A manufacturer that builds and runs its own assembly machines needs a hollow-shaft direct-drive servo motor for index tables and first arm joints. The load bolts straight onto the turning face, and cables and air lines pass up the middle. The firm pays for its own repairs, so a fitter must be able to exchange the motor quickly and renew its bearings in the workshop without disturbing the windings. It will buy 1,000 a year. This is a premium machine part: a stopped line costs more than the motor, but waste is still unwelcome.

The motor works in clean, dry rooms. The axis is vertical and the loads are balanced, so nothing need be held when the power is off. Each machine has a home switch. The existing drive feeds three phases separately and divides each period of the position signal into 4,096 steps.

| Need | Target or limit |
|---|---|
| Torque | 20 N m continuous, 39 N m peak |
| Speed | 3 rev/s, endless both ways |
| Load on the output face | 3,700 N axial, 60 N m tilting |
| Position step | 0.001° or finer |
| Height, mounting face to output face | 155 mm at most |
| Width | body 235 mm across; connector tip 150 mm from the axis |
| Mass | 18 kg at most |
| Clear passage | 35 mm at least |
| Load's interface | six M5 on a 97 mm circle; pilots 110 h7 outside, 80 H7 inside |
| Machine's interface | six M6 on a 196 mm circle |
| Cooling | 40 °C room, bolted to a 300 × 300 × 15 mm aluminium plate |
| Drive and cable | 200 V AC, up to 6 A a phase; MIL-DTL-5015 plug, size 20-29, 17 contacts |
| Repair | exchange by six bolts and one plug; bearings renewable with windings untouched |

---

## What the limits leave

The machine's bolt circle sets the diameter. An M6 head is 10 mm wide, so the body must stay inside a radius of 98 − 5 = 93 mm. I take 87 mm, which leaves room for a key. Torque must then come from length, and height is capped at 155 mm.

The hardest load case is 3,700 N lifting together with 60 N m tilting. On the bearing's clamped inner ring, about 63 mm across, it acts like an even pull of 3,700 + 4 × 60/0.063 = 7.5 kN.

## Finding 39 N m within the height

| Choice | Taken | Alternative | Why it loses |
|---|---|---|---|
| Working gaps | a ring rotor between two stators, 55 mm stack | one outer stator | at equal shear and radius it needs a 97 mm stack, so the motor is 182 mm high |
| Rotor | toothed iron | permanent magnets | more torque per ampere, but magnets collect swarf on the bench and pull the rotor against the stators during a repair |
| Bearing | one crossed roller bearing, 13 mm wide | two 13 mm angular-contact bearings | 13 mm more, 153 mm high, which leaves only 2 mm |
| Position sensor | reluctance resolver round the bearing | the same resolver above it | 12 mm more, 152 mm high, and the motor gets no narrower |
| | | optical ring | needs a cool, sealed space; this one is warm and has an open running gap |

Peak torque asks for 39/(2π × 0.055 × (0.057² + 0.050²)) ≈ 20 kPa of shear over both gaps. Toothed iron can give that only across a very small gap, so each gap is 0.12 mm.

The rotor has 150 teeth on each face. Each stator has 18 poles of seven teeth, set 8 1/3 tooth pitches apart. Every third pole belongs to one phase, so a phase draws 42 teeth into line on each face. At 3 rev/s the teeth pass at 450 Hz, which calls for thin insulated sheets.

Outer coils have 66 turns of 0.71 mm wire and inner coils 34 turns of 0.63 mm. In series a phase has 4.4 Ω. I estimate 20 N m at 3.1 A, or 3.4 A at the weakest angle. At 3.1 A the copper loses 4.4 × 3.1² = 42 W cold, and about 42 × 1.3 = 55 W at 95 °C. Held at the weakest angle it loses 4.4 × 3.4² = 51 W cold, which in proportion puts the winding near 40 + 55 × 51/42 = 107 °C, and nearly 110 °C once the hotter copper's higher resistance is counted.

## Keeping two 0.12 mm gaps open

Both stators are centred by the base. An aluminium spigot stands inside the iron housing, and a recess holds the foot of the centre tube. Both are drawn 0.04 mm tight and turned in one chucking. Dowels in radial slots set the angle only, so they cannot fight the pilots. Each stack is ground true on its carrier before winding, and the rotor is ground on its hub.

The gaps reach 74.5 mm below the bearing's middle. A tilt of 0.12/74.5 = 1.6 mrad would close them. The tube, 56 mm outside and 40 mm inside, bends by only 60,000 × 85/(206,000 × 357,000) = 0.07 mrad. The stiffness of the bearing and of the foot joint remains to be measured.

## The load path

A pressing load passes from output ring to bearing, tube and base; a lifting load also goes through hub and clamp ring. The cover carries none. With 16 of the 32 rollers working each way, the worst one takes (3,700 + 4 × 60/0.075)/16/sin 45° = 610 N. Its contact stress is about 0.418 × √(610 × 206,000/(5.1 × 3)) = 1,200 MPa, against a customary static limit near 4,000 MPa. Preload adds to this, but even twice the roller load gives only 1,700 MPa.

Twelve M4 screws at 2 N m clamp each bearing ring with up to 30 kN, four times the lifting load. The tube's six foot screws, at the same torque, give up to 15 kN against 3,700 + 4 × 60/0.0495 = 8.5 kN, the slimmest margin in the path. Dry threads, with a nut factor of 0.3 instead of 0.2, still leave 10 kN. Clamp ring and output ring stand 0.5 mm clear of tube and hub, so they always seat on the bearing. Friction carries about 30,000 × 0.12 × 0.043 = 155 N m, against 39 N m.

## Reading the angle

The resolver also has 150 teeth, so its period matches the motor's and the drive can pick the right phase at switch-on. One step is 2.4°/4,096 = 0.0006°. The teeth all look alike, so the machine's home switch finds the absolute position. An earthed steel dish screens the resolver from the motor coils. Slotted holes let its stator turn by more than one tooth, to set electrical zero.

## Materials and processes at 1,000 a year

| Pieces | Material | Process and what it asks |
|---|---|---|
| Base | aluminium 6061-T6 | turned and milled; both pilots in one chucking |
| Housing | cast iron | sand cast round a core, then machined |
| Centre tube, rotor hub, output ring | steel C45 | turned from tube, seats ground; relief grooves at ground shoulders |
| Clamp ring | 42CrMo4 | turned; its screws dish it |
| Cover | aluminium 6061-T6 | laser blank, turned |
| Resolver screen | mild steel S235 | laser blank, turned, zinc plated |
| Rotor end ring | stainless steel 304 | laser cut, ground; non-magnetic |
| Five laminations | electrical steel M400-50A, 0.5 mm | stamped; motor gap faces and resolver rotor ground as stacks |
| Insulators, bobbins, socket clamp | PBT-GF30, V0 except the bobbins | moulded, with draft |
| Slot liners, wedges, separators, lead strap | PET | die cut; liners folded hot |
| Connector box | aluminium 6061-T6 | milled from a block |
| Box gasket | NBR | die cut |

Bearing, receptacle, plugs, wire, thermistors, dowels and screws are bought. Twelve M3 screws tie the rotor stack. They run in insulating sleeves and on insulating washers, because bare screws would form a shorted cage round the rotor's flux.

## Leads that never move

All coils stand still, so no lead flexes. Each stator ends in its own keyed socket inside the connector box. Links between the plugs put outer and inner coils in series, so no wire joins the stators inside the motor. The inner stator's leads cross under the rotor in a groove of the base, beneath a strap. Thermistors on one inner coil of each phase let the drive cut off at 110 °C. Housing and box each have their own earth lug.

## Building it and opening it again

1. Bond and grind the stators on tube and housing, then wind and varnish them.
2. Build the rotor with hub, bearing and output ring.
3. Draw the tube into the base, strap its leads and lower the housing over it.
4. Lay in the screen. Lower the rotor over a guide mandrel in the tube's bore, which keeps it central until the bearing reaches its seat. Fit the clamp ring.
5. Fit the resolver stator and set its zero. Add the connector box and then the cover.

To renew the bearing, the fitter removes cover and clamp ring, and lifts the rotor out on the mandrel. Its widest part, 118 mm, passes the resolver stator's 118.4 mm bore. The output ring then comes off the hub and frees the bearing. The windings and the resolver's zero stay untouched.

## Verdict against the brief

| Target | Verdict |
|---|---|
| 20 N m continuous on the plate at 40 °C | to be tested; winding estimated near 95 °C, but nearly 110 °C, the cut-off, at the weakest angle: the stack must grow into the spare height |
| 39 N m peak | to be tested; about 41 N m estimated at 6 A |
| 3 rev/s, endless | to be tested; nothing limits rotation, but only about 10 N m is expected at top speed, and the buyer must say if that is enough |
| 3,700 N and 60 N m | strength met by the figures above; bearing life to be worked out from its maker's dynamic rating; gap under tilt to be tested |
| Position step | met, 0.0006° against 0.001°; accuracy to be tested |
| Height | met, 140 mm of 155 mm |
| Width | met, 210 mm body of 235 mm, connector tip at 132 mm of 150 mm |
| Mass | met: planned at 14 kg; the pieces add up nearer 16 kg, of 18 kg allowed |
| Passage | met, 40 mm against 35 mm |
| Load's and machine's interfaces | met, six M5 on 97 mm and six M6 on 196 mm; the 80 mm pilot starts 2 mm below the face, so the loads' spigots must be checked for length |
| Drive and cable | met, 17-pin size 20-29 receptacle, pins 13 A and inner plugs 8.5 A against 6 A; contact order to be agreed with the buyer |
| Exchange and bearing repair | met, once the load is unbolted from the output face; the guide mandrel is still to be drawn |
| Price | not costed |

These points remain:

- Without a heat-sinking plate, the windings would pass the 110 °C cut-off at rated torque.
- Aluminium grows away from the steel tube. A 40 °C rise costs 56 × 12 × 10⁻⁶ × 40 = 0.027 mm of grip, and the loosest fit within tolerance starts with only 0.021 mm. The foot screws would then hold the tube by friction alone, so the recess must be drawn 0.01 mm tighter before release.
- The 0.5 mm gap round the output ring is open, so the motor suits only clean, dry rooms.
- The stacks are bonded in, so a burnt winding costs its housing or tube as well; whether the firm takes that waste is still to be asked.

design.py (build123d, millimetres) builds the pieces and their assembly, and ends with product, the parts list, where each made piece names the folder of its shop programs. Its other words: bodies: what moves as one, the first standing still; joins: how the copies of a body hold; joints: a tree, each at 0 in the pose drawn; cables: drawn only; order: each copy with the way it comes from, and how far; show: about six seconds of the product at work; stands: false if it is held, hung or bolted down; mounted: what a wall, door or bench holds; in_place: wound, tied or threaded where it sits; carries: the load of its use; yearly: how many are made in a year; spec: the ratings, loads, sizes and flows of such a product; turn: leaves its place by turning; drives: what moves each axis; tools: tool points with their payload; tolerances: datums, sizes and fits that matter, by piece. Part 1 of 2:

FILE: design.py
"""Hollow-shaft direct-drive actuator: twin-stator reluctance motor, crossed roller bearing and resolver."""

from math import atan, cos, degrees, dist, hypot, radians, sin, sqrt, tan

from build123d import *


# ---- Edges, fits and holes
EDGE, LEAD_IN, CHAMFER = 0.3, 0.5, 1
BEARING_PLAY, PILOT_PLAY, BOND_PLAY = 0.01, 0.04, 0.04  # on the diameter, off the shaft
PILOT_GRIP = 0.04  # both pilots of the base are fine turned and gauged to JS6/js6, and so centre the two stators
RELIEF_W, RELIEF_DEPTH = 2, 0.4  # grooves at the shoulders of seats
PITCH = {3: 0.5, 4: 0.7, 5: 0.8}
TAP_DRILL = {3: 2.5, 4: 3.3, 5: 4.2}
CLEARANCE = {3: 3.4, 4: 4.5, 5: 5.5}
COUNTERBORE = {3: (6, 3.4), 4: (8, 4.4), 5: (10, 5.4)}  # diameter and depth for ISO 4762 heads
DRILL_PAST, DRILL_POINT = 2.5, 140  # a blind hole runs on past its thread
WASHER_D, WASHER_HOLE, WASHER_T = 6, 3.2, 0.5  # small washers for M3
DOWEL_D, DOWEL_L, DOWEL_DEPTH, DOWEL_PLAY = 3, 12, 7, 0.02  # ISO 2338 pins in reamed holes
DOWEL_SEAT = DOWEL_D - 0.02  # for a pressed end
DOWEL_SLOT = (4, DOWEL_D + DOWEL_PLAY)  # radial slots in housing and tube: the pilot alone centres, the dowel only clocks
DRAFT = 1  # degrees, on mouldings

# ---- Base: six holes for M6 bolts
BORE = 40
FLANGE_D, FLANGE_T = 210, 20
MOUNT_PCD, MOUNT_HOLE, MOUNT_ANGLE = 196, 7.5, 15
FLOOR_Z, TUBE_FOOT = 18, 15  # the floor under the motor, and the recess that centres the tube
SPIGOT_ID, SPIGOT_TOP = 146, 24  # the aluminium spigot stands inside the iron housing, so that warmth tightens it
GROOVE_FROM, GROOVE_TO, GROOVE_W, GROOVE_DEPTH = 38, 71, 14, 1.6  # lead groove under the rotor
STRAP_R, STRAP_L, STRAP_W, STRAP_T, STRAP_PITCH, STRAP_THREAD = 55.5, 32, 10, 1.5, 22, 8

# ---- Housing and cover
BODY_D, BODY_TOP, BODY_PCD = 174, 125, 165
COVER_ID, COVER_ANGLE, COVER_SINK = 111, 30, (6.2, 2.6)
COVER_T = 6.4
COVER_SPIGOT, COVER_SPIGOT_ID = 1.5, 152
FOOT_THREAD, COVER_THREAD, RESOLVER_THREAD, RESOLVER_PAST = 12, 7.5, 8.3, 0.9  # tapped depths in the housing
STEP_ID, STEP_TOP = 146, 98  # step between motor and resolver
SCALLOP_D, SCALLOP_DEPTH = 14, 20  # under the cover: room in the wall for the chucks that drill and tap the resolver's holes
FOOT_PCD, BODY_DOWEL_ANGLE = 164, 225

# ---- Crossed roller bearing 60 x 90 x 13, preloaded by its maker (class T1), on an h5 seat in a J6 bore
BEARING_ID, BEARING_OD, BEARING_W, BEARING_Z = 60, 90, 13, 100
BEARING_TOP = BEARING_Z + BEARING_W
ROLLER_PCD, ROLLER_D, ROLLERS, RING_GAP = 75, 6, 32, 1.5
SEAL_ID, SEAL_OD, SEAL_T, SEAL_GRIP = 70, 80, 1, 0.3
# Clamp ring and output ring seat on the bearing and stand clear of tube and hub, also with a narrow bearing, a long seat and the clamp ring dished.
# Twelve M4 at 2 N m nip each ring with up to 30 kN; the rated moment and load lift it with 7.5 kN.
CLAMP_GAP = 0.5

# ---- Centre tube and clamp ring
TUBE_D, TUBE_SHOULDER_D, TUBE_COLLAR_D, TUBE_TOP = 56, 60, 68, 111
UNDERCUT_D, UNDERCUT_TOP = 42, 24  # the bore widens at the tube's foot
SHOULDER_Z = 95.5  # underside of both bearing shoulders
TUBE_THREAD, TUBE_DOWEL_ANGLE = 9.5, 30
KEY_W, KEY_DEPTH, KEY_PLAY, KEYWAY_TOP = 4, 1.5, 0.04, 90  # keys of both stators
CLAMP_D, CLAMP_TOP, CLAMP_PCD, CLAMP_ANGLE = 66.5, 120, 49.5, 10.5

# ---- Output ring: six M5 load holes, pilots 110 h7 and 80 H7
OUTPUT_D, OUTPUT_ID, OUTPUT_TOP, OUTPUT_PCD = 110, 80, 140, 97
OUTPUT_STEP_D, OUTPUT_STEP, LIP_D, LIP_T = 86, 2, 78, 1.5
LOAD_ANGLE = 35.5
LOAD_THREAD = 10
OUTPUT_SCREW_ANGLE = LOAD_ANGLE - 15
HUB_TOP, HUB_SKIRT_D, HUB_SKIRT_ID, HUB_SHOULDER_ID = 115.5, 113, 101, 82
HUB_THREAD, TIE_THREAD, TIE_PCD, TIE_HOLE = 11, 9.5, 107, 3.6
TIE_SLEEVE_D, TIE_SLEEVE_ID, ROTOR_DOWEL_L = 3.5, 3.1, 20
END_RING_T, END_RING_NOSE = 3, 1.5  # its tapered nose leads the rotor in between the stators

# ---- Motor: 150 teeth; 18 poles 8 1/3 teeth apart make three phases
TEETH, POLES, POLE_TEETH = 150, 18, 7
SHEET, STACK_Z, SHEETS = 0.5, 32, 110
CORE_STEEL = "electrical steel M400-50A"  # all five laminations, coated with insulating bonding varnish
STACK = SHEETS * SHEET
STACK_TOP = STACK_Z + STACK
ROTOR_ID, ROTOR_D, GAP, STATOR_D = 100, 114, 0.12, 155
TOOTH_H, SLOT_FILLET = 0.85, 0.25
# Each pole is wider than its seven teeth together, so that the teeth saturate first; lips: the opening of the slot liner
OUTER = dict(gap=ROTOR_D / 2 + GAP, shoe=59.8, floor=70.5, pole=11, mouth=4.55, notch=1.37, lips=2.4)  # radii and widths
INNER = dict(gap=ROTOR_ID / 2 - GAP, shoe=47.7, floor=35, pole=9, mouth=4, notch=1.2, lips=2)
# Radius and build at each end of a coil; two coils stay 1.7 (outer) and 1.3 (inner) apart, for the winding needle and the separator
OUTER_COIL = ((60.3, 4), (69.3, 5.5))  # 66 turns of 0.71 wire
INNER_COIL = ((35.3, 0.8), (46.5, 2.8))  # 34 turns of 0.63 wire
# The liners stand 2.5 proud of the stacks, which is the least creepage from any turn to iron
LINER_T, LINER_BEND, LINER_OUT = 0.25, 0.4, 2.5
INSULATOR_R, INSULATOR_TAB, COIL_ROOM = 1, 1.8, 0.2  # edge under the wire, and the tab that keeps the end turns from the rotor
OUTER_RIM, INNER_RIM = (141.8, 145.6), (64, 69.6)  # the rings that join an insulator's poles
INSULATOR_T = LINER_OUT + INSULATOR_R
KEY_PIN_L, KEY_PIN_Z, KEY_PIN_WALL = 8, 62, 0.8
THERMISTOR, THERMISTOR_R = (4, 5, 1.6), 44.2  # one on an inner coil of each phase

# ---- Resolver: 150 teeth, 18 straight poles
RESOLVER_Z, RESOLVER_SHEETS = 105, 20
RESOLVER_H = RESOLVER_SHEETS * SHEET
RESOLVER_TOP = RESOLVER_Z + RESOLVER_H
RESOLVER_ID, RESOLVER_ROTOR_D, RESOLVER_GAP, RESOLVER_D = 108, 118, 0.2, 159
RESOLVER_PLAY = 0.08  # of the resolver stator and the cover's spigot in their seat
RESOLVER_ROOT, RESOLVER_POLE, RESOLVER_POLE_TEETH, RESOLVER_NOTCH, RESOLVER_TOOTH_H = 69.5, 8.5, 4, 1.4, 1.2
RESOLVER_PCD, RESOLVER_ANGLE, RESOLVER_SLOT = 152, 30, 7  # the slots give more than one tooth of adjustment
BOBBIN_L, BOBBIN_WALL, BOBBIN_RIM, BOBBIN_BUILD, BOBBIN_DRAFT, BOBBIN_R = 8, 0.9, 2.4, 2, 0.6, 0.8
BOBBIN_PLAY = (0.3, 0.6)  # across the pole, and over a stack that is 10 +-0.25 high
SCREEN_ID, SCREEN_T, SCREEN_PLAY = 116, 2, 0.4  # an earthed steel dish between the motor's coils and the resolver

# ---- Connector box
BOX_ANGLE, BOX_W, BOX_FACE, BOX_EDGE, BOX_TOP = 45, 40, 111, 0.8, BODY_TOP - 0.2
BOX_FOOT, BOX_WALL, CHAMBER_D = FLANGE_T + 0.2, 6, 32
DUCT_FOOT, DUCT_W, DUCT_R, DUCT_DEPTH = 23.5, 20, 6, 14
BAY_FOOT, BAY_TOP, BAY_W = 34, 77, 32  # the duct widens round the stators' plugs
BOX_SCREW_Y, BOX_SCREW_Z, BOX_SINK, BOX_THREAD, PLUG_THREAD = 15, (28, 82.5), 5.8, 5.6, 9
GASKET_T, GASKET_W, RECESS_DEPTH, RECESS_W = 1, 2, 0.8, 2.2  # the box seats on metal and squeezes its gasket by a fifth
FLAT_X = sqrt((BODY_D / 2) ** 2 - (BOX_W / 2) ** 2)
# The window is a notch in the housing's foot, so the motor leads are laid into it and not threaded
WINDOW_W, WINDOW_H, WINDOW_WAY, WINDOW_SLEEVE_L = 20, 12, (18, 6), 7  # two halves of sleeve leave the way between them
WINDOW_Z = FLANGE_T + WINDOW_H / 2
PORT_Z, PORT_W, PORT_H, SLEEVE_T, SLEEVE_OUT, PORT_SLEEVE_L = 117.7, 12, 6, 0.5, 1, 6  # way for the resolver's plug
EARTH_Z, EARTH_THREAD, EARTH_PAST = 80, 8, 2  # earth points of housing and box
BOX_EARTH_Z = EARTH_Z - 2  # the box's lies lower, so that its bare lug stays 3 mm from the phases' solder cups
LUG_T, LUG_L, LUG_BARREL, LUG_EYE, LUG_HOLE = 0.8, 14, 3.4, 8, 4.3

# ---- Plugs of the stators (Micro-Fit 3.0, two rows, keyed and latched) and of the resolver (PicoBlade 1.25)
OUTER_COLUMNS, INNER_COLUMNS, WAY_PITCH, WAY_RIM = 3, 4, 3, 0.85
SOCKET_Z, SOCKET_L, SOCKET_H, SOCKET_TAIL, SOCKET_TAIL_H, SOCKET_WALL = 43, 17, 7.4, 7, 6.85, 0.7
NOSE_L, NOSE_PLAY, MATED_L = 6, 0.1, 25
LATCH_W, LATCH_T, CATCH_H, CATCH_L = 3.4, 0.9, 0.7, 3
SOCKET_CLAMP_T, SOCKET_POST, SOCKET_NIP = 3, 6, 0.04
SIGNAL_SOCKET, SIGNAL_PLUG, SIGNAL_X, SIGNAL_PITCH = (9.6, 7.6, 4.3), (4, 6.2, 3), 67.5, 1.25

# ---- Receptacle: MIL-DTL-5015 shell 20, thread 1 1/4-18 UNEF, 17 pins
PLUG_Z, PLUG_FLANGE, PLUG_FLANGE_T, PLUG_HOLES = 105.5, 38.1, 2.1, 29.36
PLUG_D, PLUG_NECK_D, PLUG_NECK, PLUG_L, PLUG_PITCH, PLUG_TURNS, PLUG_BORE = 31.75, 30.2, 4.6, 18.5, 25.4 / 18, 9, 27
PLUG_SCREW_HOLE, SUNK_HEAD = 3.2, 6.72  # the flange's holes are countersunk for ISO 10642 M3 before fitting
PLUG_TAIL_D, PLUG_TAIL, PLUG_INSERT_D, PLUG_INSERT_TOP, PLUG_HOLE = 28.5, 9, 25, 5, 29
PIN_D, PIN_TOP, CUP_D, CUP_L = 1.6, 13, 2.6, 4
PINS = [(9.3, 15 + 30 * k) for k in range(12)] + [(4.2, 270 + 72 * k) for k in range(5)]  # radius and angle
PLUG_GASKET_T, PLUG_GASKET_GAP = 0.5, 0.4
PLUG_X = BOX_FACE + PLUG_GASKET_GAP

UP = (Align.CENTER, Align.CENTER, Align.MIN)
POLE_PITCH, TOOTH_PITCH = 360 / POLES, 360 / TEETH
FIRST_POLE = POLE_PITCH / 2  # a winding slot faces the box

# ---- Turned sections: (diameter, height) or (diameter, height, chamfer)
SPIGOT_D, RECESS_D = STATOR_D + PILOT_GRIP, TUBE_D - BOND_PLAY - PILOT_GRIP
CLAMP_FOOT, OUTPUT_FOOT, END_RING_Z = TUBE_TOP + CLAMP_GAP, HUB_TOP + CLAMP_GAP, STACK_Z - END_RING_T
BASE_SECTION = [
    (BORE, 0, EDGE), (FLANGE_D, 0, LEAD_IN), (FLANGE_D, FLANGE_T, LEAD_IN), (SPIGOT_D, FLANGE_T), (SPIGOT_D, SPIGOT_TOP, LEAD_IN),
    (SPIGOT_ID, SPIGOT_TOP, LEAD_IN), (SPIGOT_ID, FLOOR_Z), (RECESS_D, FLOOR_Z, EDGE), (RECESS_D, TUBE_FOOT), (BORE, TUBE_FOOT, LEAD_IN)]
HOUSING_SECTION = [
    (STATOR_D, FLANGE_T, LEAD_IN), (BODY_D, FLANGE_T, EDGE), (BODY_D, BODY_TOP, EDGE), (RESOLVER_D, BODY_TOP, LEAD_IN),
    (RESOLVER_D, STEP_TOP), (STEP_ID, STEP_TOP, EDGE), (STEP_ID, STACK_TOP, EDGE), (STATOR_D, STACK_TOP)]
COVER_SECTION = [
    (COVER_ID, BODY_TOP, EDGE), (COVER_SPIGOT_ID - 4 * COVER_SPIGOT, BODY_TOP), (COVER_SPIGOT_ID, BODY_TOP - COVER_SPIGOT),
    (RESOLVER_D - RESOLVER_PLAY, BODY_TOP - COVER_SPIGOT, EDGE), (RESOLVER_D - RESOLVER_PLAY, BODY_TOP), (BODY_D, BODY_TOP, EDGE),
    (BODY_D, BODY_TOP + COVER_T, EDGE), (COVER_ID, BODY_TOP + COVER_T, LEAD_IN)]
TUBE_SECTION = [
    (BORE, UNDERCUT_TOP), (UNDERCUT_D, UNDERCUT_TOP - CHAMFER), (UNDERCUT_D, TUBE_FOOT, EDGE),
    (TUBE_D - BOND_PLAY, TUBE_FOOT, LEAD_IN), (TUBE_D - BOND_PLAY, STACK_TOP), (TUBE_SHOULDER_D, STACK_TOP, EDGE),
    (TUBE_SHOULDER_D, SHOULDER_Z), (TUBE_COLLAR_D, SHOULDER_Z, LEAD_IN), (TUBE_COLLAR_D, BEARING_Z, EDGE),
    (BEARING_ID - BEARING_PLAY, BEARING_Z), (BEARING_ID - BEARING_PLAY, TUBE_TOP, LEAD_IN), (BORE, TUBE_TOP, EDGE)]
CLAMP_SECTION = [
    (BORE, CLAMP_FOOT, EDGE), (BEARING_ID - PILOT_PLAY, CLAMP_FOOT, EDGE), (BEARING_ID - PILOT_PLAY, BEARING_TOP),
    (CLAMP_D, BEARING_TOP, EDGE), (CLAMP_D, CLAMP_TOP, EDGE), (BORE, CLAMP_TOP, EDGE)]
HUB_SECTION = [
    (HUB_SKIRT_ID, STACK_TOP, EDGE), (HUB_SKIRT_D, STACK_TOP, EDGE), (HUB_SKIRT_D, RESOLVER_Z, EDGE),
    (RESOLVER_ID - BOND_PLAY, RESOLVER_Z), (RESOLVER_ID - BOND_PLAY, HUB_TOP, LEAD_IN),
    (BEARING_OD, HUB_TOP, LEAD_IN), (BEARING_OD, BEARING_Z), (HUB_SHOULDER_ID, BEARING_Z, EDGE),
    (HUB_SHOULDER_ID, SHOULDER_Z, LEAD_IN), (HUB_SKIRT_ID, SHOULDER_Z)]
OUTPUT_SECTION = [
    (LIP_D, BEARING_TOP + EDGE), (HUB_SHOULDER_ID - 4 * EDGE, BEARING_TOP + EDGE), (HUB_SHOULDER_ID, BEARING_TOP),
    (BEARING_OD - PILOT_PLAY, BEARING_TOP, EDGE), (BEARING_OD - PILOT_PLAY, OUTPUT_FOOT), (OUTPUT_D, OUTPUT_FOOT, LEAD_IN),
    (OUTPUT_D, OUTPUT_TOP, LEAD_IN), (OUTPUT_STEP_D, OUTPUT_TOP, EDGE), (OUTPUT_STEP_D, OUTPUT_TOP - OUTPUT_STEP),
    (OUTPUT_ID, OUTPUT_TOP - OUTPUT_STEP, EDGE), (OUTPUT_ID, BEARING_TOP + LIP_T), (LIP_D, BEARING_TOP + LIP_T, EDGE)]
END_RING_SECTION = [
    (ROTOR_ID, END_RING_T), (ROTOR_ID, END_RING_NOSE), (ROTOR_ID + 2 * EDGE, 0), (ROTOR_D - 2 * EDGE, 0), (ROTOR_D, END_RING_NOSE), (ROTOR_D, END_RING_T)]
SCREEN_SECTION = [
    (SCREEN_ID, STEP_TOP, EDGE), (RESOLVER_D - SCREEN_PLAY, STEP_TOP, LEAD_IN), (RESOLVER_D - SCREEN_PLAY, RESOLVER_Z, EDGE),
    (STEP_ID - 2, RESOLVER_Z, EDGE), (STEP_ID - 2, STEP_TOP + SCREEN_T), (SCREEN_ID, STEP_TOP + SCREEN_T, LEAD_IN)]

# Relief grooves: (seat diameter, outward 1 or inward -1, lower edge)
HOUSING_RELIEFS = [(STATOR_D, 1, STACK_TOP - RELIEF_W)]
TUBE_RELIEFS = [(TUBE_D, -1, STACK_TOP - RELIEF_W), (BEARING_ID, -1, BEARING_Z)]
HUB_RELIEFS = [(RESOLVER_ID, -1, RESOLVER_Z), (BEARING_OD, 1, BEARING_Z)]


def polar(r, angle):
    return r * cos(radians(angle)), r * sin(radians(angle))


def circle_of(pcd, count, first=0):
    return [polar(pcd / 2, first + 360 * k / count) for k in range(count)]


def socket_width(columns):
    return columns * WAY_PITCH + WAY_RIM


# ---- Hole patterns. Base, housing, tube and stators are drawn with the box on +x.
MOUNT_HOLES = circle_of(MOUNT_PCD, 6, MOUNT_ANGLE - BOX_ANGLE)
FOOT_HOLES = circle_of(FOOT_PCD, 6, MOUNT_ANGLE - BOX_ANGLE)
COVER_HOLES = circle_of(BODY_PCD, 6, COVER_ANGLE - BOX_ANGLE)
RESOLVER_HOLES = circle_of(RESOLVER_PCD, 6, RESOLVER_ANGLE)
TUBE_HOLES = circle_of(CLAMP_PCD, 6)
CLAMP_HOLES = circle_of(CLAMP_PCD, 12, CLAMP_ANGLE - BOX_ANGLE)
BODY_DOWEL = polar(FOOT_PCD / 2, BODY_DOWEL_ANGLE - BOX_ANGLE)
TUBE_DOWEL = polar(CLAMP_PCD / 2, TUBE_DOWEL_ANGLE)
STRAP_HOLES = [(STRAP_R, side * STRAP_PITCH / 2) for side in (-1, 1)]
BOX_HOLES = [(side * BOX_SCREW_Y, z) for z in BOX_SCREW_Z for side in (-1, 1)]
PLUG_SCREWS = [(a * PLUG_HOLES / 2, PLUG_Z + b * PLUG_HOLES / 2) for a in (-1, 1) for b in (-1, 1)]
SOCKETS_W = socket_width(INNER_COLUMNS) + SOCKET_POST + socket_width(OUTER_COLUMNS)
SOCKET_Y = {INNER_COLUMNS: (socket_width(INNER_COLUMNS) - SOCKETS_W) / 2, OUTER_COLUMNS: (SOCKETS_W - socket_width(OUTER_COLUMNS)) / 2}
SOCKET_SCREW = (socket_width(INNER_COLUMNS) + (SOCKET_POST - SOCKETS_W) / 2, SOCKET_Z + SOCKET_TAIL / 2)
# The turning pieces are drawn with a load hole on +x.
LOAD_HOLES = circle_of(OUTPUT_PCD, 6)
OUTPUT_HOLES = circle_of(OUTPUT_PCD, 12, OUTPUT_SCREW_ANGLE - LOAD_ANGLE)
TIE_HOLES = circle_of(TIE_PCD, 12)
ROTOR_DOWELS = circle_of(TIE_PCD, 3, LOAD_ANGLE - OUTPUT_SCREW_ANGLE)  # a north and a south pole lie between two dowels, so they link no flux


def corners(section):
    """A section as (radius, height) points, with its chamfers cut."""
    plain = [(p[0] / 2, p[1]) for p in section]
    points = []
    for k, (here, given) in enumerate(zip(plain, section)):
        if len(given) == 2:
            points.append(here)
            continue
        for other in (plain[k - 1], plain[(k + 1) % len(plain)]):
            share = given[2] / dist(here, other)
            points.append(tuple(a + (b - a) * share for a, b in zip(here, other)))
    return points


def half_section(section):
    with BuildSketch(Plane.XZ) as sketch:
        with BuildLine():
            Polyline(corners(section), close=True)
        make_face()
    return sketch.sketch


def ring_section(d0, d1, z0, z1):
    return half_section([(d0, z0), (d1, z0), (d1, z1), (d0, z1)])


def relief_section(d, way, z):
    return ring_section(d - way * RELIEF_DEPTH, d + way * 2 * RELIEF_DEPTH, z, z + RELIEF_W)


def blind_hole(d, depth, thread=0, mouth=EDGE):
    """A drilled hole below z = 0 with a chamfered mouth; with thread, tapped to that depth."""
    drill, end = (TAP_DRILL[d], thread + depth) if thread else (d, depth)
    tapped = [(d, -thread), (drill, -thread)] if thread else []
    point = drill / 2 / tan(radians(DRILL_POINT / 2))
    with BuildPart(mode=Mode.PRIVATE) as hole:
        revolve(half_section([(0, 0), (d + 2 * mouth, 0), (d, -mouth), *tapped, (drill, -end), (0, -end - point)]))
    return hole.part


def on_top(z, points):
    return [Location((x, y, z)) for x, y in points]


def underneath(z, points):
    return [Location((x, y, z), (180, 0, 0)) for x, y in points]


def on_side(x, points):
    return [Plane.YZ.offset(x).location * Location(p) for p in points]


# ======== Frame ========
def make_base():
    with BuildPart() as base:
        revolve(half_section(BASE_SECTION))
        with BuildSketch(Plane.XY.offset(FLOOR_Z)):
            with Locations(((GROOVE_FROM + GROOVE_TO) / 2, 0)):
                SlotOverall(GROOVE_TO - GROOVE_FROM, GROOVE_W)
        extrude(amount=-GROOVE_DEPTH, mode=Mode.SUBTRACT)
        with Locations((SPIGOT_D / 2, 0, FLANGE_T)):  # the leads pass through the spigot
            Box(WINDOW_W, WINDOW_W, WINDOW_H, align=UP, mode=Mode.SUBTRACT)
        with Locations(on_top(FLANGE_T, MOUNT_HOLES)):
            CounterSinkHole(MOUNT_HOLE / 2, MOUNT_HOLE / 2 + LEAD_IN, FLANGE_T, 90)
        for size, holes, thickness in ((5, FOOT_HOLES, FLANGE_T), (4, TUBE_HOLES, TUBE_FOOT)):
            with Locations(underneath(0, holes)):
                CounterBoreHole(CLEARANCE[size] / 2, COUNTERBORE[size][0] / 2, COUNTERBORE[size][1], thickness)
        with Locations(on_top(FLANGE_T, [BODY_DOWEL]) + on_top(TUBE_FOOT, [TUBE_DOWEL])):
            add(blind_hole(DOWEL_SEAT, DOWEL_DEPTH), mode=Mode.SUBTRACT)
        with Locations(on_top(FLOOR_Z, STRAP_HOLES)):
            add(blind_hole(3, DRILL_PAST, STRAP_THREAD), mode=Mode.SUBTRACT)
    return base.part


def make_housing():
    with BuildPart() as housing:
        revolve(half_section(HOUSING_SECTION))
        for relief in HOUSING_RELIEFS:
            revolve(relief_section(*relief), mode=Mode.SUBTRACT)
        # Flat for the box, with the lead ways, the earth point, the sockets' screw and the stator's key pin
        split(bisect_by=Plane.YZ.offset(FLAT_X), keep=Keep.BOTTOM)
        with BuildSketch(Plane.YZ.offset(FLAT_X)):
            with Locations((0, WINDOW_Z)):
                Rectangle(WINDOW_W, WINDOW_H)
            with Locations((0, PORT_Z)):
                SlotOverall(PORT_W, PORT_H)
            for place, d in (((0, EARTH_Z), 4), (SOCKET_SCREW, 3), ((0, KEY_PIN_Z), KEY_W)):
                with Locations(place):
                    Circle(d / 2)
        extrude(amount=STEP_ID / 2 - FLAT_X, mode=Mode.SUBTRACT)
        for size, thread, past, places in (
                (3, BOX_THREAD, DRILL_PAST / 2, on_side(FLAT_X, BOX_HOLES)), (5, FOOT_THREAD, DRILL_PAST, underneath(FLANGE_T, FOOT_HOLES)),
                (3, COVER_THREAD, DRILL_PAST, on_top(BODY_TOP, COVER_HOLES)), (3, RESOLVER_THREAD, RESOLVER_PAST, on_top(STEP_TOP, RESOLVER_HOLES))):
            with Locations(places):
                add(blind_hole(size, past, thread), mode=Mode.SUBTRACT)
        with Locations(on_top(BODY_TOP, RESOLVER_HOLES)):
            CounterSinkHole(SCALLOP_D / 2, SCALLOP_D / 2 + EDGE, SCALLOP_DEPTH, 90)
        with BuildSketch(Plane.XY.offset(FLANGE_T)):
            with Locations(BODY_DOWEL):
                SlotOverall(*DOWEL_SLOT, rotation=BODY_DOWEL_ANGLE - BOX_ANGLE)
        extrude(amount=DOWEL_DEPTH, mode=Mode.SUBTRACT)
        chamfer(housing.edges(Select.LAST).group_by(Axis.Z)[0], EDGE)
    return housing.part


def make_cover():
    with BuildPart() as cover:
        revolve(half_section(COVER_SECTION))
        with Locations(on_top(BODY_TOP + COVER_T, COVER_HOLES)):
            CounterBoreHole(CLEARANCE[3] / 2, COVER_SINK[0] / 2, COVER_SINK[1], COVER_T)
    return cover.part


def make_centre_tube():
    with BuildPart() as tube:
        revolve(half_section(TUBE_SECTION))
        for relief in TUBE_RELIEFS:
            revolve(relief_section(*relief), mode=Mode.SUBTRACT)
        # Keyway for the inner stator's tabs, midway between two screws
        with BuildSketch(Plane.XZ.offset(TUBE_D / 2 - KEY_DEPTH)):
            SlotOverall(2 * KEYWAY_TOP, KEY_W, rotation=90)
        extrude(amount=KEY_W, mode=Mode.SUBTRACT)
        with Locations(on_top(TUBE_TOP, CLAMP_HOLES) + underneath(TUBE_FOOT, TUBE_HOLES)):
            add(blind_hole(4, DRILL_PAST, TUBE_THREAD), mode=Mode.SUBTRACT)
        with BuildSketch(Plane.XY.offset(TUBE_FOOT)):
            with Locations(TUBE_DOWEL):
                SlotOverall(*DOWEL_SLOT, rotation=TUBE_DOWEL_ANGLE)
        extrude(amount=DOWEL_DEPTH, mode=Mode.SUBTRACT)
        chamfer(tube.edges(Select.LAST).group_by(Axis.Z)[0], EDGE)
    return tube.part


def make_clamp_ring():
    with BuildPart() as ring:
        revolve(half_section(CLAMP_SECTION))
        with Locations(on_top(CLAMP_TOP, CLAMP_HOLES)):
            CounterBoreHole(CLEARANCE[4] / 2, COUNTERBORE[4][0] / 2, COUNTERBORE[4][1], CLAMP_TOP - TUBE_TOP)
    return ring.part


def make_resolver_screen():
    with BuildPart() as screen:
        revolve(half_section(SCREEN_SECTION))
        with Locations(on_top(RESOLVER_Z, RESOLVER_HOLES)):
            Hole(CLEARANCE[3] / 2)
    return screen.part


def make_lead_strap():
    with BuildPart() as strap:
        with BuildSketch():
            with Locations((STRAP_R, 0)):
                SlotOverall(STRAP_L, STRAP_W, rotation=90)
            with Locations(STRAP_HOLES):
                Circle(CLEARANCE[3] / 2, mode=Mode.SUBTRACT)
        extrude(amount=STRAP_T)
    return strap.part


# ======== Turning pieces ========
def make_rotor_hub():
    with BuildPart() as hub:
        revolve(half_section(HUB_SECTION))
        for relief in HUB_RELIEFS:
            revolve(relief_section(*relief), mode=Mode.SUBTRACT)
        with Locations(on_top(HUB_TOP, OUTPUT_HOLES)):
            add(blind_hole(4, DRILL_PAST, HUB_THREAD), mode=Mode.SUBTRACT)
        with Locations(underneath(STACK_TOP, TIE_HOLES)):
            add(blind_hole(3, DRILL_PAST, TIE_THREAD), mode=Mode.SUBTRACT)
        with Locations(underneath(STACK_TOP, ROTOR_DOWELS)):
            add(blind_hole(DOWEL_SEAT, DOWEL_DEPTH), mode=Mode.SUBTRACT)
    return hub.part


def make_output_ring():
    with BuildPart() as ring:
        revolve(half_section(OUTPUT_SECTION))
        with Locations(on_top(OUTPUT_TOP, OUTPUT_HOLES)):
            CounterBoreHole(CLEARANCE[4] / 2, COUNTERBORE[4][0] / 2, COUNTERBORE[4][1], OUTPUT_TOP - HUB_TOP)
            CounterSinkHole(COUNTERBORE[4][0] / 2, COUNTERBORE[4][0] / 2 + LEAD_IN, CHAMFER, 90)
        with Locations(on_top(OUTPUT_TOP, LOAD_HOLES)):
            add(blind_hole(5, DRILL_PAST, LOAD_THREAD, LEAD_IN), mode=Mode.SUBTRACT)
    return ring.part


def make_rotor_end_ring():  # non-magnetic, flush with both toothed faces
    with BuildPart() as ring:
        revolve(half_section(END_RING_SECTION))
        with Locations(on_top(END_RING_T, TIE_HOLES)):
            Hole(TIE_HOLE / 2)
    return ring.part


# ======== Laminations ========
def pole_notches(r, teeth):
    """Places of the notches between the teeth of every pole."""
    angles = [FIRST_POLE + pole * POLE_PITCH + (k + 1 - teeth / 2) * TOOTH_PITCH for pole in range(POLES) for k in range(teeth - 1)]
    return [Location(polar(r, a), a) for a in angles]


def slot_half_width(stator, x, lining=0):
    """Half the width of a winding slot at x along its middle line."""
    half = radians(POLE_PITCH / 2)
    return x * tan(half) - (stator["pole"] / 2 + lining) / cos(half)


def slot_room(stator, radius, lining=0):
    """The room between two poles, about +x, from the slot's floor to the pole shoes."""
    near, far = sorted((stator["floor"], stator["shoe"]))
    ends = [(x, slot_half_width(stator, x, lining)) for x in (near + lining, far - lining)]
    with BuildSketch(mode=Mode.PRIVATE) as room:
        Polygon(*[(x, -y) for x, y in ends], *ends[::-1], align=None)
        fillet(room.vertices(), radius)
    return room.sketch


def slotted_ring(stator, d, bore):
    with BuildSketch(mode=Mode.PRIVATE) as ring:
        Circle(d / 2)
        Circle(bore / 2, mode=Mode.SUBTRACT)
        with PolarLocations(0, POLES):
            add(slot_room(stator, SLOT_FILLET), mode=Mode.SUBTRACT)
        with PolarLocations(stator["gap"], POLES):
            Rectangle(2 * abs(stator["shoe"] - stator["gap"]) + 1, stator["mouth"], mode=Mode.SUBTRACT)
    return ring.sketch


def make_outer_stator_lamination():
    with BuildPart() as sheet:
        with BuildSketch():
            add(slotted_ring(OUTER, STATOR_D - BOND_PLAY, 2 * OUTER["gap"]))
            with Locations(pole_notches(OUTER["gap"], POLE_TEETH)):
                SlotOverall(2 * TOOTH_H, OUTER["notch"], mode=Mode.SUBTRACT)
            with Locations((STATOR_D / 2, 0)):
                RectangleRounded(2 * (KEY_DEPTH + LEAD_IN), KEY_W + KEY_PLAY, EDGE, mode=Mode.SUBTRACT)
        extrude(amount=SHEET)
    return sheet.part


def make_inner_stator_lamination():
    with BuildPart() as sheet:
        with BuildSketch():
            add(slotted_ring(INNER, 2 * INNER["gap"], TUBE_D))
            with Locations(pole_notches(INNER["gap"], POLE_TEETH)):
                SlotOverall(2 * TOOTH_H, INNER["notch"], mode=Mode.SUBTRACT)
            with Locations((0, -TUBE_D / 2)):
                RectangleRounded(KEY_W - KEY_PLAY, 2 * (KEY_DEPTH - EDGE), EDGE)
        extrude(amount=SHEET)
    return sheet.part


def make_rotor_lamination():
    with BuildPart() as sheet:
        with BuildSketch():
            Circle(ROTOR_D / 2)
            Circle(ROTOR_ID / 2, mode=Mode.SUBTRACT)
            for d, stator in ((ROTOR_D, OUTER), (ROTOR_ID, INNER)):
                with PolarLocations(d / 2, TEETH):
                    SlotOverall(2 * TOOTH_H, stator["notch"], mode=Mode.SUBTRACT)
            with Locations(TIE_HOLES):
                Circle(TIE_HOLE / 2, mode=Mode.SUBTRACT)
            with Locations(ROTOR_DOWELS):
                Circle(DOWEL_SEAT / 2, mode=Mode.SUBTRACT)
        extrude(amount=SHEET)
    return sheet.part


def make_resolver_stator_lamination():
    gap = RESOLVER_ROTOR_D / 2 + RESOLVER_GAP
    with BuildPart() as sheet:
        with BuildSketch():
            Circle((RESOLVER_D - RESOLVER_PLAY) / 2)
            RegularPolygon(RESOLVER_ROOT, POLES, major_radius=False, mode=Mode.SUBTRACT)
            with PolarLocations((gap + RESOLVER_ROOT) / 2, POLES, FIRST_POLE):
                Rectangle(RESOLVER_ROOT - gap + 2, RESOLVER_POLE)
            Circle(gap, mode=Mode.SUBTRACT)
            with Locations(pole_notches(gap, RESOLVER_POLE_TEETH)):
                SlotOverall(2 * RESOLVER_TOOTH_H, RESOLVER_NOTCH, mode=Mode.SUBTRACT)
            with PolarLocations(RESOLVER_PCD / 2, len(RESOLVER_HOLES), RESOLVER_ANGLE):
                SlotOverall(RESOLVER_SLOT, CLEARANCE[3], rotation=90, mode=Mode.SUBTRACT)
        extrude(amount=SHEET)
    return sheet.part


def make_resolver_rotor_lamination():
    with BuildPart() as sheet:
        with BuildSketch():
            Circle(RESOLVER_ROTOR_D / 2)
            Circle(RESOLVER_ID / 2, mode=Mode.SUBTRACT)
            with PolarLocations(RESOLVER_ROTOR_D / 2, TEETH):
                SlotOverall(2 * RESOLVER_TOOTH_H, RESOLVER_NOTCH, mode=Mode.SUBTRACT)
        extrude(amount=SHEET)
    return sheet.part


# ======== Insulation and windings ========
LINER_L, WOUND_H = STACK + 2 * LINER_OUT, STACK + 2 * INSULATOR_T


def into_slot(stator):
    """1 if the slots run outward from the pole shoes, -1 if inward."""
    return 1 if stator["floor"] > stator["shoe"] else -1


def insulator(stator, rim, coil_end):
    """A cap on each pole, with round edges for the wire and a tab behind the shoe; a rim joins the caps."""
    (x, build), way, lean = coil_end, into_slot(stator), 2 * INSULATOR_T * tan(radians(DRAFT))
    tab = x - way * (COIL_ROOM + INSULATOR_TAB / 2)
    with BuildPart(mode=Mode.PRIVATE) as cap:
        with BuildSketch(Plane.YZ.offset(tab)) as section:
            Trapezoid(stator["pole"], INSULATOR_T, 90 - DRAFT, align=(Align.CENTER, Align.MIN))
            fillet(section.vertices().group_by(Axis.Y)[-1], INSULATOR_R)
        extrude(amount=sum(rim) / 4 - tab)
        with BuildSketch():
            with Locations((tab, 0)):
                Rectangle(INSULATOR_TAB, stator["pole"])
        extrude(amount=INSULATOR_T + build, taper=DRAFT)
    with BuildPart() as plate:
        revolve(half_section([(rim[0], 0), (rim[1], 0), (rim[1] - lean, INSULATOR_T), (rim[0] + lean, INSULATOR_T)]))
        with PolarLocations(0, POLES, FIRST_POLE):
            add(cap.part)
    return plate.part


def make_outer_insulator():
    return insulator(OUTER, OUTER_RIM, OUTER_COIL[0])


def make_inner_insulator():
    return insulator(INNER, INNER_RIM, INNER_COIL[1])


def slot_liner(stator):
    """One film round the whole slot: floor, flanks and the backs of the shoes; its lips reach past the iron into the mouth."""
    with BuildPart() as liner:
        with BuildSketch():
            add(slot_room(stator, LINER_BEND + LINER_T))
            add(slot_room(stator, LINER_BEND, LINER_T), mode=Mode.SUBTRACT)
            with Locations((stator["shoe"], 0)):
                Rectangle(4 * LINER_T, stator["lips"], mode=Mode.SUBTRACT)
        extrude(amount=LINER_L)
    return liner.part


def make_outer_slot_liner():
    return slot_liner(OUTER)


def make_inner_slot_liner():
    return slot_liner(INNER)


def wedge_radius(stator):
    return stator["shoe"] + into_slot(stator) * 1.5 * LINER_T


def wedge_size(stator):
    """It lies behind the liner's lips, laps each by 2 mm or more, and shuts the slot's mouth."""
    return 2 * (slot_half_width(stator, wedge_radius(stator), LINER_T) - LEAD_IN), LINER_L


def separator_size(stator, ends):
    """It parts the two phases of a slot from the wedge to the floor, and on between their end turns."""
    return abs(stator["floor"] - stator["shoe"]) - 3 * LINER_T, WOUND_H + 2 * max(build for _, build in ends)


def film_strip(size):
    with BuildPart() as strip:
        Box(*size, LINER_T, align=UP)
    return strip.part


def make_outer_slot_wedge():
    return film_strip(wedge_size(OUTER))


def make_inner_slot_wedge():
    return film_strip(wedge_size(INNER))


def make_outer_phase_separator():
    return film_strip(separator_size(OUTER, OUTER_COIL))


def make_inner_phase_separator():
    return film_strip(separator_size(INNER, INNER_COIL))


def coil(ends, width, height, corner):
    """A winding about +x on a core of that width, height and corner radius; ends: (x, build)."""
    with BuildPart() as winding:
        for x, build in ends:
            with BuildSketch(Plane.YZ.offset(x)):
                RectangleRounded(width + 2 * build, height + 2 * build, corner + build)
        loft()
        with BuildSketch(Plane.YZ):
            RectangleRounded(width, height, corner)
        extrude(amount=BODY_D / 2, both=True, mode=Mode.SUBTRACT)
    return winding.part


def make_outer_coil():
    return coil(OUTER_COIL, OUTER["pole"] + 2 * LINER_T, WOUND_H, INSULATOR_R)


def make_inner_coil():
    return coil(INNER_COIL, INNER["pole"] + 2 * LINER_T, WOUND_H, INSULATOR_R)


def end_turns(ends, r):
    """The height of a coil's lower end at radius r."""
    (r0, thin), (r1, thick) = ends
    return STACK_Z - INSULATOR_T - thin - (thick - thin) * (r - r0) / (r1 - r0)


BOBBIN_BORE = (RESOLVER_POLE + BOBBIN_PLAY[0], RESOLVER_H + BOBBIN_PLAY[1])
BOBBIN_CORE = tuple(size + 2 * BOBBIN_WALL for size in BOBBIN_BORE)
BOBBIN_FLANGE = tuple(size + 2 * BOBBIN_RIM for size in BOBBIN_CORE)


def bobbin_bore():
    """It widens toward +x, the end that goes over the pole first, and has a lead-in there."""
    with BuildPart(mode=Mode.PRIVATE) as bore:
        for x, more in ((-BOBBIN_L / 2, 0), (BOBBIN_L / 2 - EDGE, BOBBIN_L * tan(radians(BOBBIN_DRAFT))), (BOBBIN_L / 2, EDGE)):
            with BuildSketch(Plane.YZ.offset(x)):
                Rectangle(*(size + 2 * more for size in BOBBIN_BORE))
        loft(ruled=True)
    return bore.part


def make_resolver_bobbin():
    with BuildPart() as bobbin:
        with BuildSketch(Plane.YZ):
            RectangleRounded(*BOBBIN_CORE, BOBBIN_R)
        extrude(amount=BOBBIN_L / 2, both=True)
        with BuildSketch(Plane.YZ.offset(-BOBBIN_L / 2), Plane.YZ.offset(BOBBIN_L / 2 - BOBBIN_WALL)):
            RectangleRounded(*BOBBIN_FLANGE, BOBBIN_RIM)
        extrude(amount=BOBBIN_WALL)
        add(bobbin_bore(), mode=Mode.SUBTRACT)
    return bobbin.part


def make_resolver_coil():
    half = BOBBIN_L / 2 - BOBBIN_WALL
    return coil(((-half, BOBBIN_BUILD), (half, BOBBIN_BUILD)), *BOBBIN_CORE, BOBBIN_R)


# ======== Connector box, drawn lying on its back: x across, y up the housing, z outward ========
BOX_DEPTH = BOX_FACE - FLAT_X


def box_outline():
    with BuildSketch(mode=Mode.PRIVATE) as outline:
        with Locations((0, (BOX_FOOT + BOX_TOP) / 2)):
            Rectangle(BOX_W, BOX_TOP - BOX_FOOT)
        chamfer(outline.vertices(), BOX_EDGE)
    return outline.sketch


def box_duct(margin=0):
    with BuildSketch(mode=Mode.PRIVATE) as duct:
        with Locations((0, (DUCT_FOOT + PLUG_Z) / 2)):
            RectangleRounded(DUCT_W + 2 * margin, PLUG_Z - DUCT_FOOT + 2 * margin, DUCT_R + margin)
        with Locations((0, (BAY_FOOT + BAY_TOP) / 2)):
            RectangleRounded(BAY_W + 2 * margin, BAY_TOP - BAY_FOOT + 2 * margin, DUCT_R + margin)
    return duct.sketch


def box_room(margin=0):
    with BuildSketch(mode=Mode.PRIVATE) as room:
        add(box_duct(margin))
        with Locations((0, PLUG_Z)):
            Circle(CHAMBER_D / 2 + margin)
    return room.sketch


def make_connector_box():
    with BuildPart() as box:
        extrude(box_outline(), BOX_DEPTH)
        chamfer(box.edges().group_by(Axis.Z)[-1], BOX_EDGE)
        # Gasket recess, duct, chamber and earth point
        extrude(box_room(RECESS_W), RECESS_DEPTH, mode=Mode.SUBTRACT)
        extrude(box_duct(), DUCT_DEPTH, mode=Mode.SUBTRACT)
        with Locations((0, PLUG_Z)):
            Cylinder(CHAMBER_D / 2, BOX_DEPTH - BOX_WALL, align=UP, mode=Mode.SUBTRACT)
        with Locations(underneath(DUCT_DEPTH, [(0, BOX_EARTH_Z)])):
            add(blind_hole(4, EARTH_PAST, EARTH_THREAD), mode=Mode.SUBTRACT)
        with Locations((0, PLUG_Z, BOX_DEPTH)):
            Hole(PLUG_HOLE / 2)
        with Locations(on_top(BOX_DEPTH, BOX_HOLES)):
            CounterBoreHole(CLEARANCE[3] / 2, COUNTERBORE[3][0] / 2, BOX_SINK)
        with Locations(on_top(BOX_DEPTH, PLUG_SCREWS)):
            add(blind_hole(3, DRILL_PAST, PLUG_THREAD), mode=Mode.SUBTRACT)
    return box.part


def make_box_gasket():
    with BuildPart() as gasket:
        with BuildSketch():
            add(box_room(GASKET_W))
            add(box_room(), mode=Mode.SUBTRACT)
        extrude(amount=GASKET_T)
    return gasket.part


def make_socket_clamp():  # a bar over the tails of both sockets, on a post between them
    with BuildPart() as clamp:
        with BuildSketch():
            RectangleRounded(SOCKETS_W, SOCKET_TAIL, CHAMFER)
        extrude(amount=SOCKET_CLAMP_T, taper=DRAFT)
        with BuildSketch(Plane.XY.offset(SOCKET_CLAMP_T)):
            with Locations((SOCKET_SCREW[0], 0)):
                Circle(SOCKET_POST / 2)
        extrude(amount=SOCKET_TAIL_H - SOCKET_NIP, taper=DRAFT)
        with BuildSketch():
            with Locations((SOCKET_SCREW[0], 0)):
                Circle(CLEARANCE[3] / 2)
        extrude(amount=SOCKET_CLAMP_T + SOCKET_TAIL_H, taper=-DRAFT / 2, mode=Mode.SUBTRACT)
    return clamp.part


# ======== Bought parts ========
def plug_flange():
    with BuildSketch(mode=Mode.PRIVATE) as flange:
        RectangleRounded(PLUG_FLANGE, PLUG_FLANGE, (PLUG_FLANGE - PLUG_HOLES) / 2)
        with GridLocations(PLUG_HOLES, PLUG_HOLES, 2, 2):
            Circle(PLUG_SCREW_HOLE / 2, mode=Mode.SUBTRACT)
    return flange.sketch


def make_receptacle_shell():
    start, tip = PLUG_FLANGE_T + PLUG_NECK, PLUG_FLANGE_T + PLUG_L
    flanks = ((PLUG_NECK_D, 0), (PLUG_D, 0.38), (PLUG_D, 0.52), (PLUG_NECK_D, 0.9))
    thread = [(d, start + (turn + share) * PLUG_PITCH) for turn in range(PLUG_TURNS) for d, share in flanks]
    with BuildPart() as shell:
        extrude(plug_flange(), PLUG_FLANGE_T)
        Hole(PLUG_INSERT_D / 2)
        with Locations((0, 0, PLUG_FLANGE_T)), GridLocations(PLUG_HOLES, PLUG_HOLES, 2, 2):
            CounterSinkHole(PLUG_SCREW_HOLE / 2, SUNK_HEAD / 2, PLUG_FLANGE_T, 90)
        revolve(half_section([
            (PLUG_INSERT_D, -PLUG_TAIL), (PLUG_TAIL_D, -PLUG_TAIL, LEAD_IN), (PLUG_TAIL_D, 0), (PLUG_NECK_D, 0), *thread,
            (PLUG_NECK_D, tip, EDGE), (PLUG_BORE, tip, EDGE), (PLUG_BORE, PLUG_INSERT_TOP), (PLUG_INSERT_D, PLUG_INSERT_TOP)]))
        with Locations((0, PLUG_BORE / 2, PLUG_INSERT_TOP)):  # polarising key
            Box(PIN_D, 2, tip - PLUG_INSERT_TOP - CHAMFER, align=UP)
    return shell.part


def make_receptacle_insert():
    with BuildPart() as insert:
        with BuildSketch(Plane.XY.offset(-PLUG_TAIL)):
            Circle(PLUG_INSERT_D / 2)
            with Locations([polar(*pin) for pin in PINS]):
                Circle(PIN_D / 2, mode=Mode.SUBTRACT)
        extrude(amount=PLUG_TAIL + PLUG_INSERT_TOP)
    return insert.part

def make_receptacle_pin():  # size 16, with a solder cup
    with BuildPart() as pin:
        revolve(half_section([(0, -PLUG_TAIL - CUP_L), (CUP_D, -PLUG_TAIL - CUP_L), (CUP_D, -PLUG_TAIL), (PIN_D, -PLUG_TAIL), (PIN_D, PIN_TOP, LEAD_IN), (0, PIN_TOP)]))
    return pin.part


def make_receptacle_gasket():
    with BuildPart() as gasket:
        extrude(plug_flange(), PLUG_GASKET_T)
        Hole(PLUG_HOLE / 2)
    return gasket.part


def make_window_sleeve():  # one half, a length of channel
    with BuildPart() as sleeve:
        with BuildSketch():
            Rectangle(WINDOW_W - BOND_PLAY, WINDOW_H / 2, align=(Align.CENTER, Align.MAX))
            SlotOverall(*WINDOW_WAY, mode=Mode.SUBTRACT)
        extrude(amount=-WINDOW_SLEEVE_L)
    return sleeve.part


def make_port_sleeve():  # pressed oval
    with BuildPart() as sleeve:
        with BuildSketch():
            SlotOverall(PORT_W - BOND_PLAY, PORT_H - BOND_PLAY)
            SlotOverall(PORT_W - 2 * SLEEVE_T, PORT_H - 2 * SLEEVE_T, mode=Mode.SUBTRACT)
        extrude(amount=-PORT_SLEEVE_L)
    return sleeve.part


def make_tie_sleeve():  # it lines stack and end ring
    with BuildPart() as sleeve:
        revolve(ring_section(TIE_SLEEVE_ID, TIE_SLEEVE_D, 0, END_RING_T + STACK - EDGE))
    return sleeve.part


def make_thermistor():
    with BuildPart() as bead:
        with BuildSketch():
            RectangleRounded(*THERMISTOR[:2], CHAMFER)
        extrude(amount=-THERMISTOR[2])
    return bead.part


# Sockets and plugs lie on their backs, like the box; their contacts are left out
FORWARD = (Align.CENTER, Align.MIN, Align.MIN)


def keyed_nose(columns, play):
    """The section of a plug's nose, seen from its tip; the cut corner keys it."""
    with BuildSketch(Plane.XZ.offset(-SOCKET_L), mode=Mode.PRIVATE) as nose:
        with Locations((0, SOCKET_H / 2)):
            Rectangle(socket_width(columns) - 2 * (SOCKET_WALL + play), SOCKET_H - 2 * (SOCKET_WALL + play))
        chamfer(nose.vertices().group_by(Axis.X)[0].sort_by(Axis.Y)[0], CHAMFER)
    return nose.sketch


def stator_socket(columns):
    mouth = SOCKET_L - CHAMFER
    with BuildPart() as socket:
        Box(socket_width(columns), SOCKET_TAIL, SOCKET_TAIL_H, align=FORWARD)
        with Locations((0, SOCKET_TAIL)):
            Box(socket_width(columns), SOCKET_L - SOCKET_TAIL, SOCKET_H, align=FORWARD)
        extrude(keyed_nose(columns, 0), NOSE_L + NOSE_PLAY, (0, -1, 0), mode=Mode.SUBTRACT)
        with BuildSketch(Plane.YZ):
            Polygon((mouth - CATCH_L, SOCKET_H), (mouth, SOCKET_H), (mouth - CATCH_L, SOCKET_H + CATCH_H), align=None)
        extrude(amount=LATCH_W / 2, both=True)
    return socket.part


def stator_plug(columns):
    hook, under = SOCKET_L - CHAMFER - CATCH_L - NOSE_PLAY, SOCKET_H + CATCH_H + 2 * NOSE_PLAY
    with BuildPart() as plug:
        with Locations((0, SOCKET_L)):
            Box(socket_width(columns), MATED_L - SOCKET_L, SOCKET_H, align=FORWARD)
        extrude(keyed_nose(columns, NOSE_PLAY), NOSE_L, (0, -1, 0))
        with BuildSketch(Plane.YZ):
            Polygon((MATED_L, SOCKET_H), (MATED_L, under + LATCH_T), (hook - CHAMFER, under + LATCH_T), (hook - CHAMFER, under - CATCH_H), (hook, under - CATCH_H),
                    (hook, under), (MATED_L - CHAMFER, under), (MATED_L - CHAMFER, SOCKET_H), align=None)
        extrude(amount=LATCH_W / 2, both=True)
    return plug.part


def make_outer_stator_socket():
    return stator_socket(OUTER_COLUMNS)


def make_inner_stator_socket():
    return stator_socket(INNER_COLUMNS)


def make_outer_stator_plug():
    return stator_plug(OUTER_COLUMNS)


def make_inner_stator_plug():
    return stator_plug(INNER_COLUMNS)


SIGNAL_IN = SIGNAL_SOCKET[0] + CHAMFER - SIGNAL_PLUG[0]


def signal_nose(grip):
    """The resolver's plug along +x; the cut edge keys it."""
    with BuildPart(mode=Mode.PRIVATE) as nose:
        with BuildSketch(Plane.YZ.offset(SIGNAL_IN)) as section:
            with Locations((0, SIGNAL_SOCKET[2] / 2)):
                Rectangle(SIGNAL_PLUG[1] + grip, SIGNAL_PLUG[2] + grip)
            chamfer(section.vertices().group_by(Axis.X)[0].sort_by(Axis.Y)[0], LEAD_IN)
        extrude(amount=SIGNAL_PLUG[0])
    return nose.part


def make_resolver_socket():
    with BuildPart() as socket:
        Box(*SIGNAL_SOCKET, align=(Align.MIN, Align.CENTER, Align.MIN))
        add(signal_nose(0), mode=Mode.SUBTRACT)
    return socket.part


def make_resolver_plug():
    return signal_nose(BOND_PLAY)


def make_earth_lug():
    with BuildPart() as lug:
        with BuildSketch():
            Circle(LUG_EYE / 2)
            Rectangle(LUG_BARREL, LUG_L, align=(Align.CENTER, Align.MIN))
            Circle(LUG_HOLE / 2, mode=Mode.SUBTRACT)
        extrude(amount=LUG_T)
        with BuildSketch(Plane.XZ.offset(-LUG_L)):
            with Locations((0, LUG_BARREL / 2 + EDGE)):
                Circle(LUG_BARREL / 2 - 0.1)
        extrude(amount=LUG_L / 2)
    return lug.part


def bearing_ring(seat, seal, way):
    """One ring with its vee raceway, which bears on the rollers without play; way: 1 for the outer ring, -1 for the inner."""
    land, vee, middle = ROLLER_PCD + way * RING_GAP, ROLLER_D / sqrt(2), BEARING_W / 2
    lower = [(seat, 0, LEAD_IN), (seal, 0), (seal, SEAL_T + EDGE), (land, SEAL_T + EDGE), (land, middle - vee + RING_GAP / 2)]
    upper = [(p[0], BEARING_W - p[1], *p[2:]) for p in lower[::-1]]
    with BuildPart() as ring:
        revolve(half_section([*lower, (ROLLER_PCD + way * 2 * vee, middle), *upper]))
    return ring.part


def make_bearing_inner_ring():
    return bearing_ring(BEARING_ID, SEAL_ID, -1)


def make_bearing_outer_ring():
    return bearing_ring(BEARING_OD, SEAL_OD, 1)


def make_bearing_seal():
    with BuildPart() as seal:
        revolve(ring_section(SEAL_ID - SEAL_GRIP, SEAL_OD, 0, SEAL_T))
    return seal.part


def make_bearing_roller():
    with BuildPart() as roller:
        Cylinder(ROLLER_D / 2, ROLLER_D - EDGE)
        chamfer(roller.edges().filter_by(GeomType.CIRCLE), EDGE)
    return roller.part


def shank(d, length):
    return [(d, 0), (d, -length, 0.12 * d), (0, -length)]


def make_cap_screw(d, length):  # ISO 4762
    head, key = {3: (5.5, 2.5), 4: (7, 3), 5: (8.5, 4)}[d]
    with BuildPart() as screw:
        revolve(half_section([(0, d), (head, d, d / 10), (head, 0), *shank(d, length)]))
        with BuildSketch(Plane.XY.offset(d)):
            RegularPolygon(key / 2, 6, major_radius=False)
        extrude(amount=-0.55 * d, mode=Mode.SUBTRACT)
    return screw.part


def make_pan_screw(d, length):  # ISO 7045
    head, high = {3: (5.6, 2.4), 4: (8, 3.1)}[d]
    with BuildPart() as screw:
        revolve(half_section([(0, high), (head, high), (head, 0), *shank(d, length)]))
        fillet(screw.edges().group_by(Axis.Z)[-1], high / 2)
        with BuildSketch(Plane.XZ, Plane.YZ):
            Polygon((-d / 2, high), (-d / 8, high / 4), (d / 8, high / 4), (d / 2, high), align=None)
        extrude(amount=d / 9, both=True, mode=Mode.SUBTRACT)
    return screw.part


def make_sunk_screw(length):  # ISO 10642 M3
    with BuildPart() as screw:
        revolve(half_section([(0, 0), (SUNK_HEAD, 0), (3, (3 - SUNK_HEAD) / 2), *shank(3, length)[1:]]))
        with BuildSketch():
            RegularPolygon(1, 6, major_radius=False)
        extrude(amount=-1.2, mode=Mode.SUBTRACT)
    return screw.part


def make_washer():  # ISO 7092 M3
    with BuildPart() as washer:
        revolve(ring_section(WASHER_HOLE, WASHER_D, 0, WASHER_T))
    return washer.part


def make_lock_washer():  # DIN 6797 A for M4
    with BuildPart() as washer:
        with BuildSketch():
            Circle(LUG_EYE / 2)
            Circle(LUG_HOLE / 2, mode=Mode.SUBTRACT)
            with PolarLocations(LUG_EYE / 2, 8):
                Rectangle(1.8, 1.2, mode=Mode.SUBTRACT)
        extrude(amount=WASHER_T)
    return washer.part


def make_dowel(length):  # ISO 2338
    with BuildPart() as dowel:
        Cylinder(DOWEL_D / 2, length, align=UP)
        chamfer(dowel.edges().filter_by(GeomType.CIRCLE), EDGE)
    return dowel.part


def make_key_pin():  # ISO 8752
    with BuildPart() as pin:
        revolve(half_section([(KEY_W - 2 * KEY_PIN_WALL, 0), (KEY_W, 0, LEAD_IN), (KEY_W, KEY_PIN_L, LEAD_IN), (KEY_W - 2 * KEY_PIN_WALL, KEY_PIN_L)]))
        Box(EDGE, KEY_W, KEY_PIN_L, align=(Align.CENTER, Align.MIN, Align.MIN), mode=Mode.SUBTRACT)
    return pin.part


FIXED, TURNED = Rot(0, 0, BOX_ANGLE), Rot(0, 0, LOAD_ANGLE)


def side(x):
    return FIXED * Plane.YZ.offset(x).location


def stacked(frame, z, count, piece):
    return [frame * Pos(0, 0, z + k * SHEET) * piece for k in range(count)]


def round_poles(place, piece, first=FIRST_POLE):
    return [FIXED * Rot(0, 0, first + k * POLE_PITCH) * place * piece for k in range(POLES)]


def copies(frame, places, piece):
    return [frame * place * piece for place in places]


def wedge_place(stator):
    return Plane.YZ.offset(wedge_radius(stator) - LINER_T / 2).location * Pos(0, STACK_Z + STACK / 2)


def separator_place(stator):
    middle = (stator["shoe"] + stator["floor"] + into_slot(stator) * LINER_T) / 2
    return Plane.XZ.offset(-LINER_T / 2).location * Pos(middle, STACK_Z + STACK / 2)


THERMISTOR_POLES = [FIRST_POLE + k * POLE_PITCH for k in (1, 0, -1)]

if __name__ == "__main__":
    on_pole = Pos(RESOLVER_ROOT - BOBBIN_L / 2, 0, RESOLVER_Z + RESOLVER_H / 2)
    plug = side(PLUG_X) * Pos(0, PLUG_Z)
    roller_places = [Rot(0, 0, 360 * k / ROLLERS) * Pos(ROLLER_PCD / 2, 0, BEARING_Z + BEARING_W / 2) * Rot(0, 45 * (-1) ** k, 0) for k in range(ROLLERS)]
    ends = [Pos(0, 0, STACK_Z) * Rot(180, 0, 0), Pos(0, 0, STACK_TOP)]
    coil_slope = degrees(atan(end_turns(INNER_COIL, 0) - end_turns(INNER_COIL, 1)))
    on_coil = Pos(THERMISTOR_R, 0, end_turns(INNER_COIL, THERMISTOR_R)) * Rot(0, coil_slope, 0)
    outer_way, inner_way = (side(FLAT_X) * Pos(SOCKET_Y[columns], SOCKET_Z) for columns in (OUTER_COLUMNS, INNER_COLUMNS))
    signal_way, clamp_x = FIXED * Pos(SIGNAL_X, 0, RESOLVER_TOP), FLAT_X + SOCKET_TAIL_H - SOCKET_NIP + SOCKET_CLAMP_T
    earth_points = [side(FLAT_X) * Pos(0, EARTH_Z), side(FLAT_X + DUCT_DEPTH) * Pos(0, BOX_EARTH_Z) * Rot(0, 180, 0)]
    lug, lock_washer, earth_screw, washer = make_earth_lug(), make_lock_washer(), make_pan_screw(4, 8), make_washer()
    assembly = Compound(children=[
        FIXED * make_base(),  # Base-1
        FIXED * make_housing(),  # Housing-1
        FIXED * make_cover(),  # Cover-1
        FIXED * make_centre_tube(),  # Centre tube-1
        FIXED * make_clamp_ring(),  # Clamp ring-1
        FIXED * make_resolver_screen(),  # Resolver screen-1
        FIXED * Pos(0, 0, FLOOR_Z) * make_lead_strap(),  # Lead strap-1
        TURNED * make_rotor_hub(),  # Rotor hub-1
        TURNED * make_output_ring(),  # Output ring-1
        TURNED * Pos(0, 0, END_RING_Z) * make_rotor_end_ring(),  # Rotor end ring-1
        *stacked(FIXED, STACK_Z, SHEETS, make_outer_stator_lamination()),  # Outer stator lamination
        *stacked(FIXED, STACK_Z, SHEETS, make_inner_stator_lamination()),  # Inner stator lamination
        *stacked(TURNED, STACK_Z, SHEETS, make_rotor_lamination()),  # Rotor lamination
        *stacked(FIXED, RESOLVER_Z, RESOLVER_SHEETS, make_resolver_stator_lamination()),  # Resolver stator lamination
        *stacked(TURNED, RESOLVER_Z, RESOLVER_SHEETS, make_resolver_rotor_lamination()),  # Resolver rotor lamination
        *copies(FIXED, ends, make_outer_insulator()),  # Outer insulator
        *copies(FIXED, ends, make_inner_insulator()),  # Inner insulator
        *round_poles(Pos(0, 0, STACK_Z - LINER_OUT), make_outer_slot_liner(), 0),  # Outer slot liner
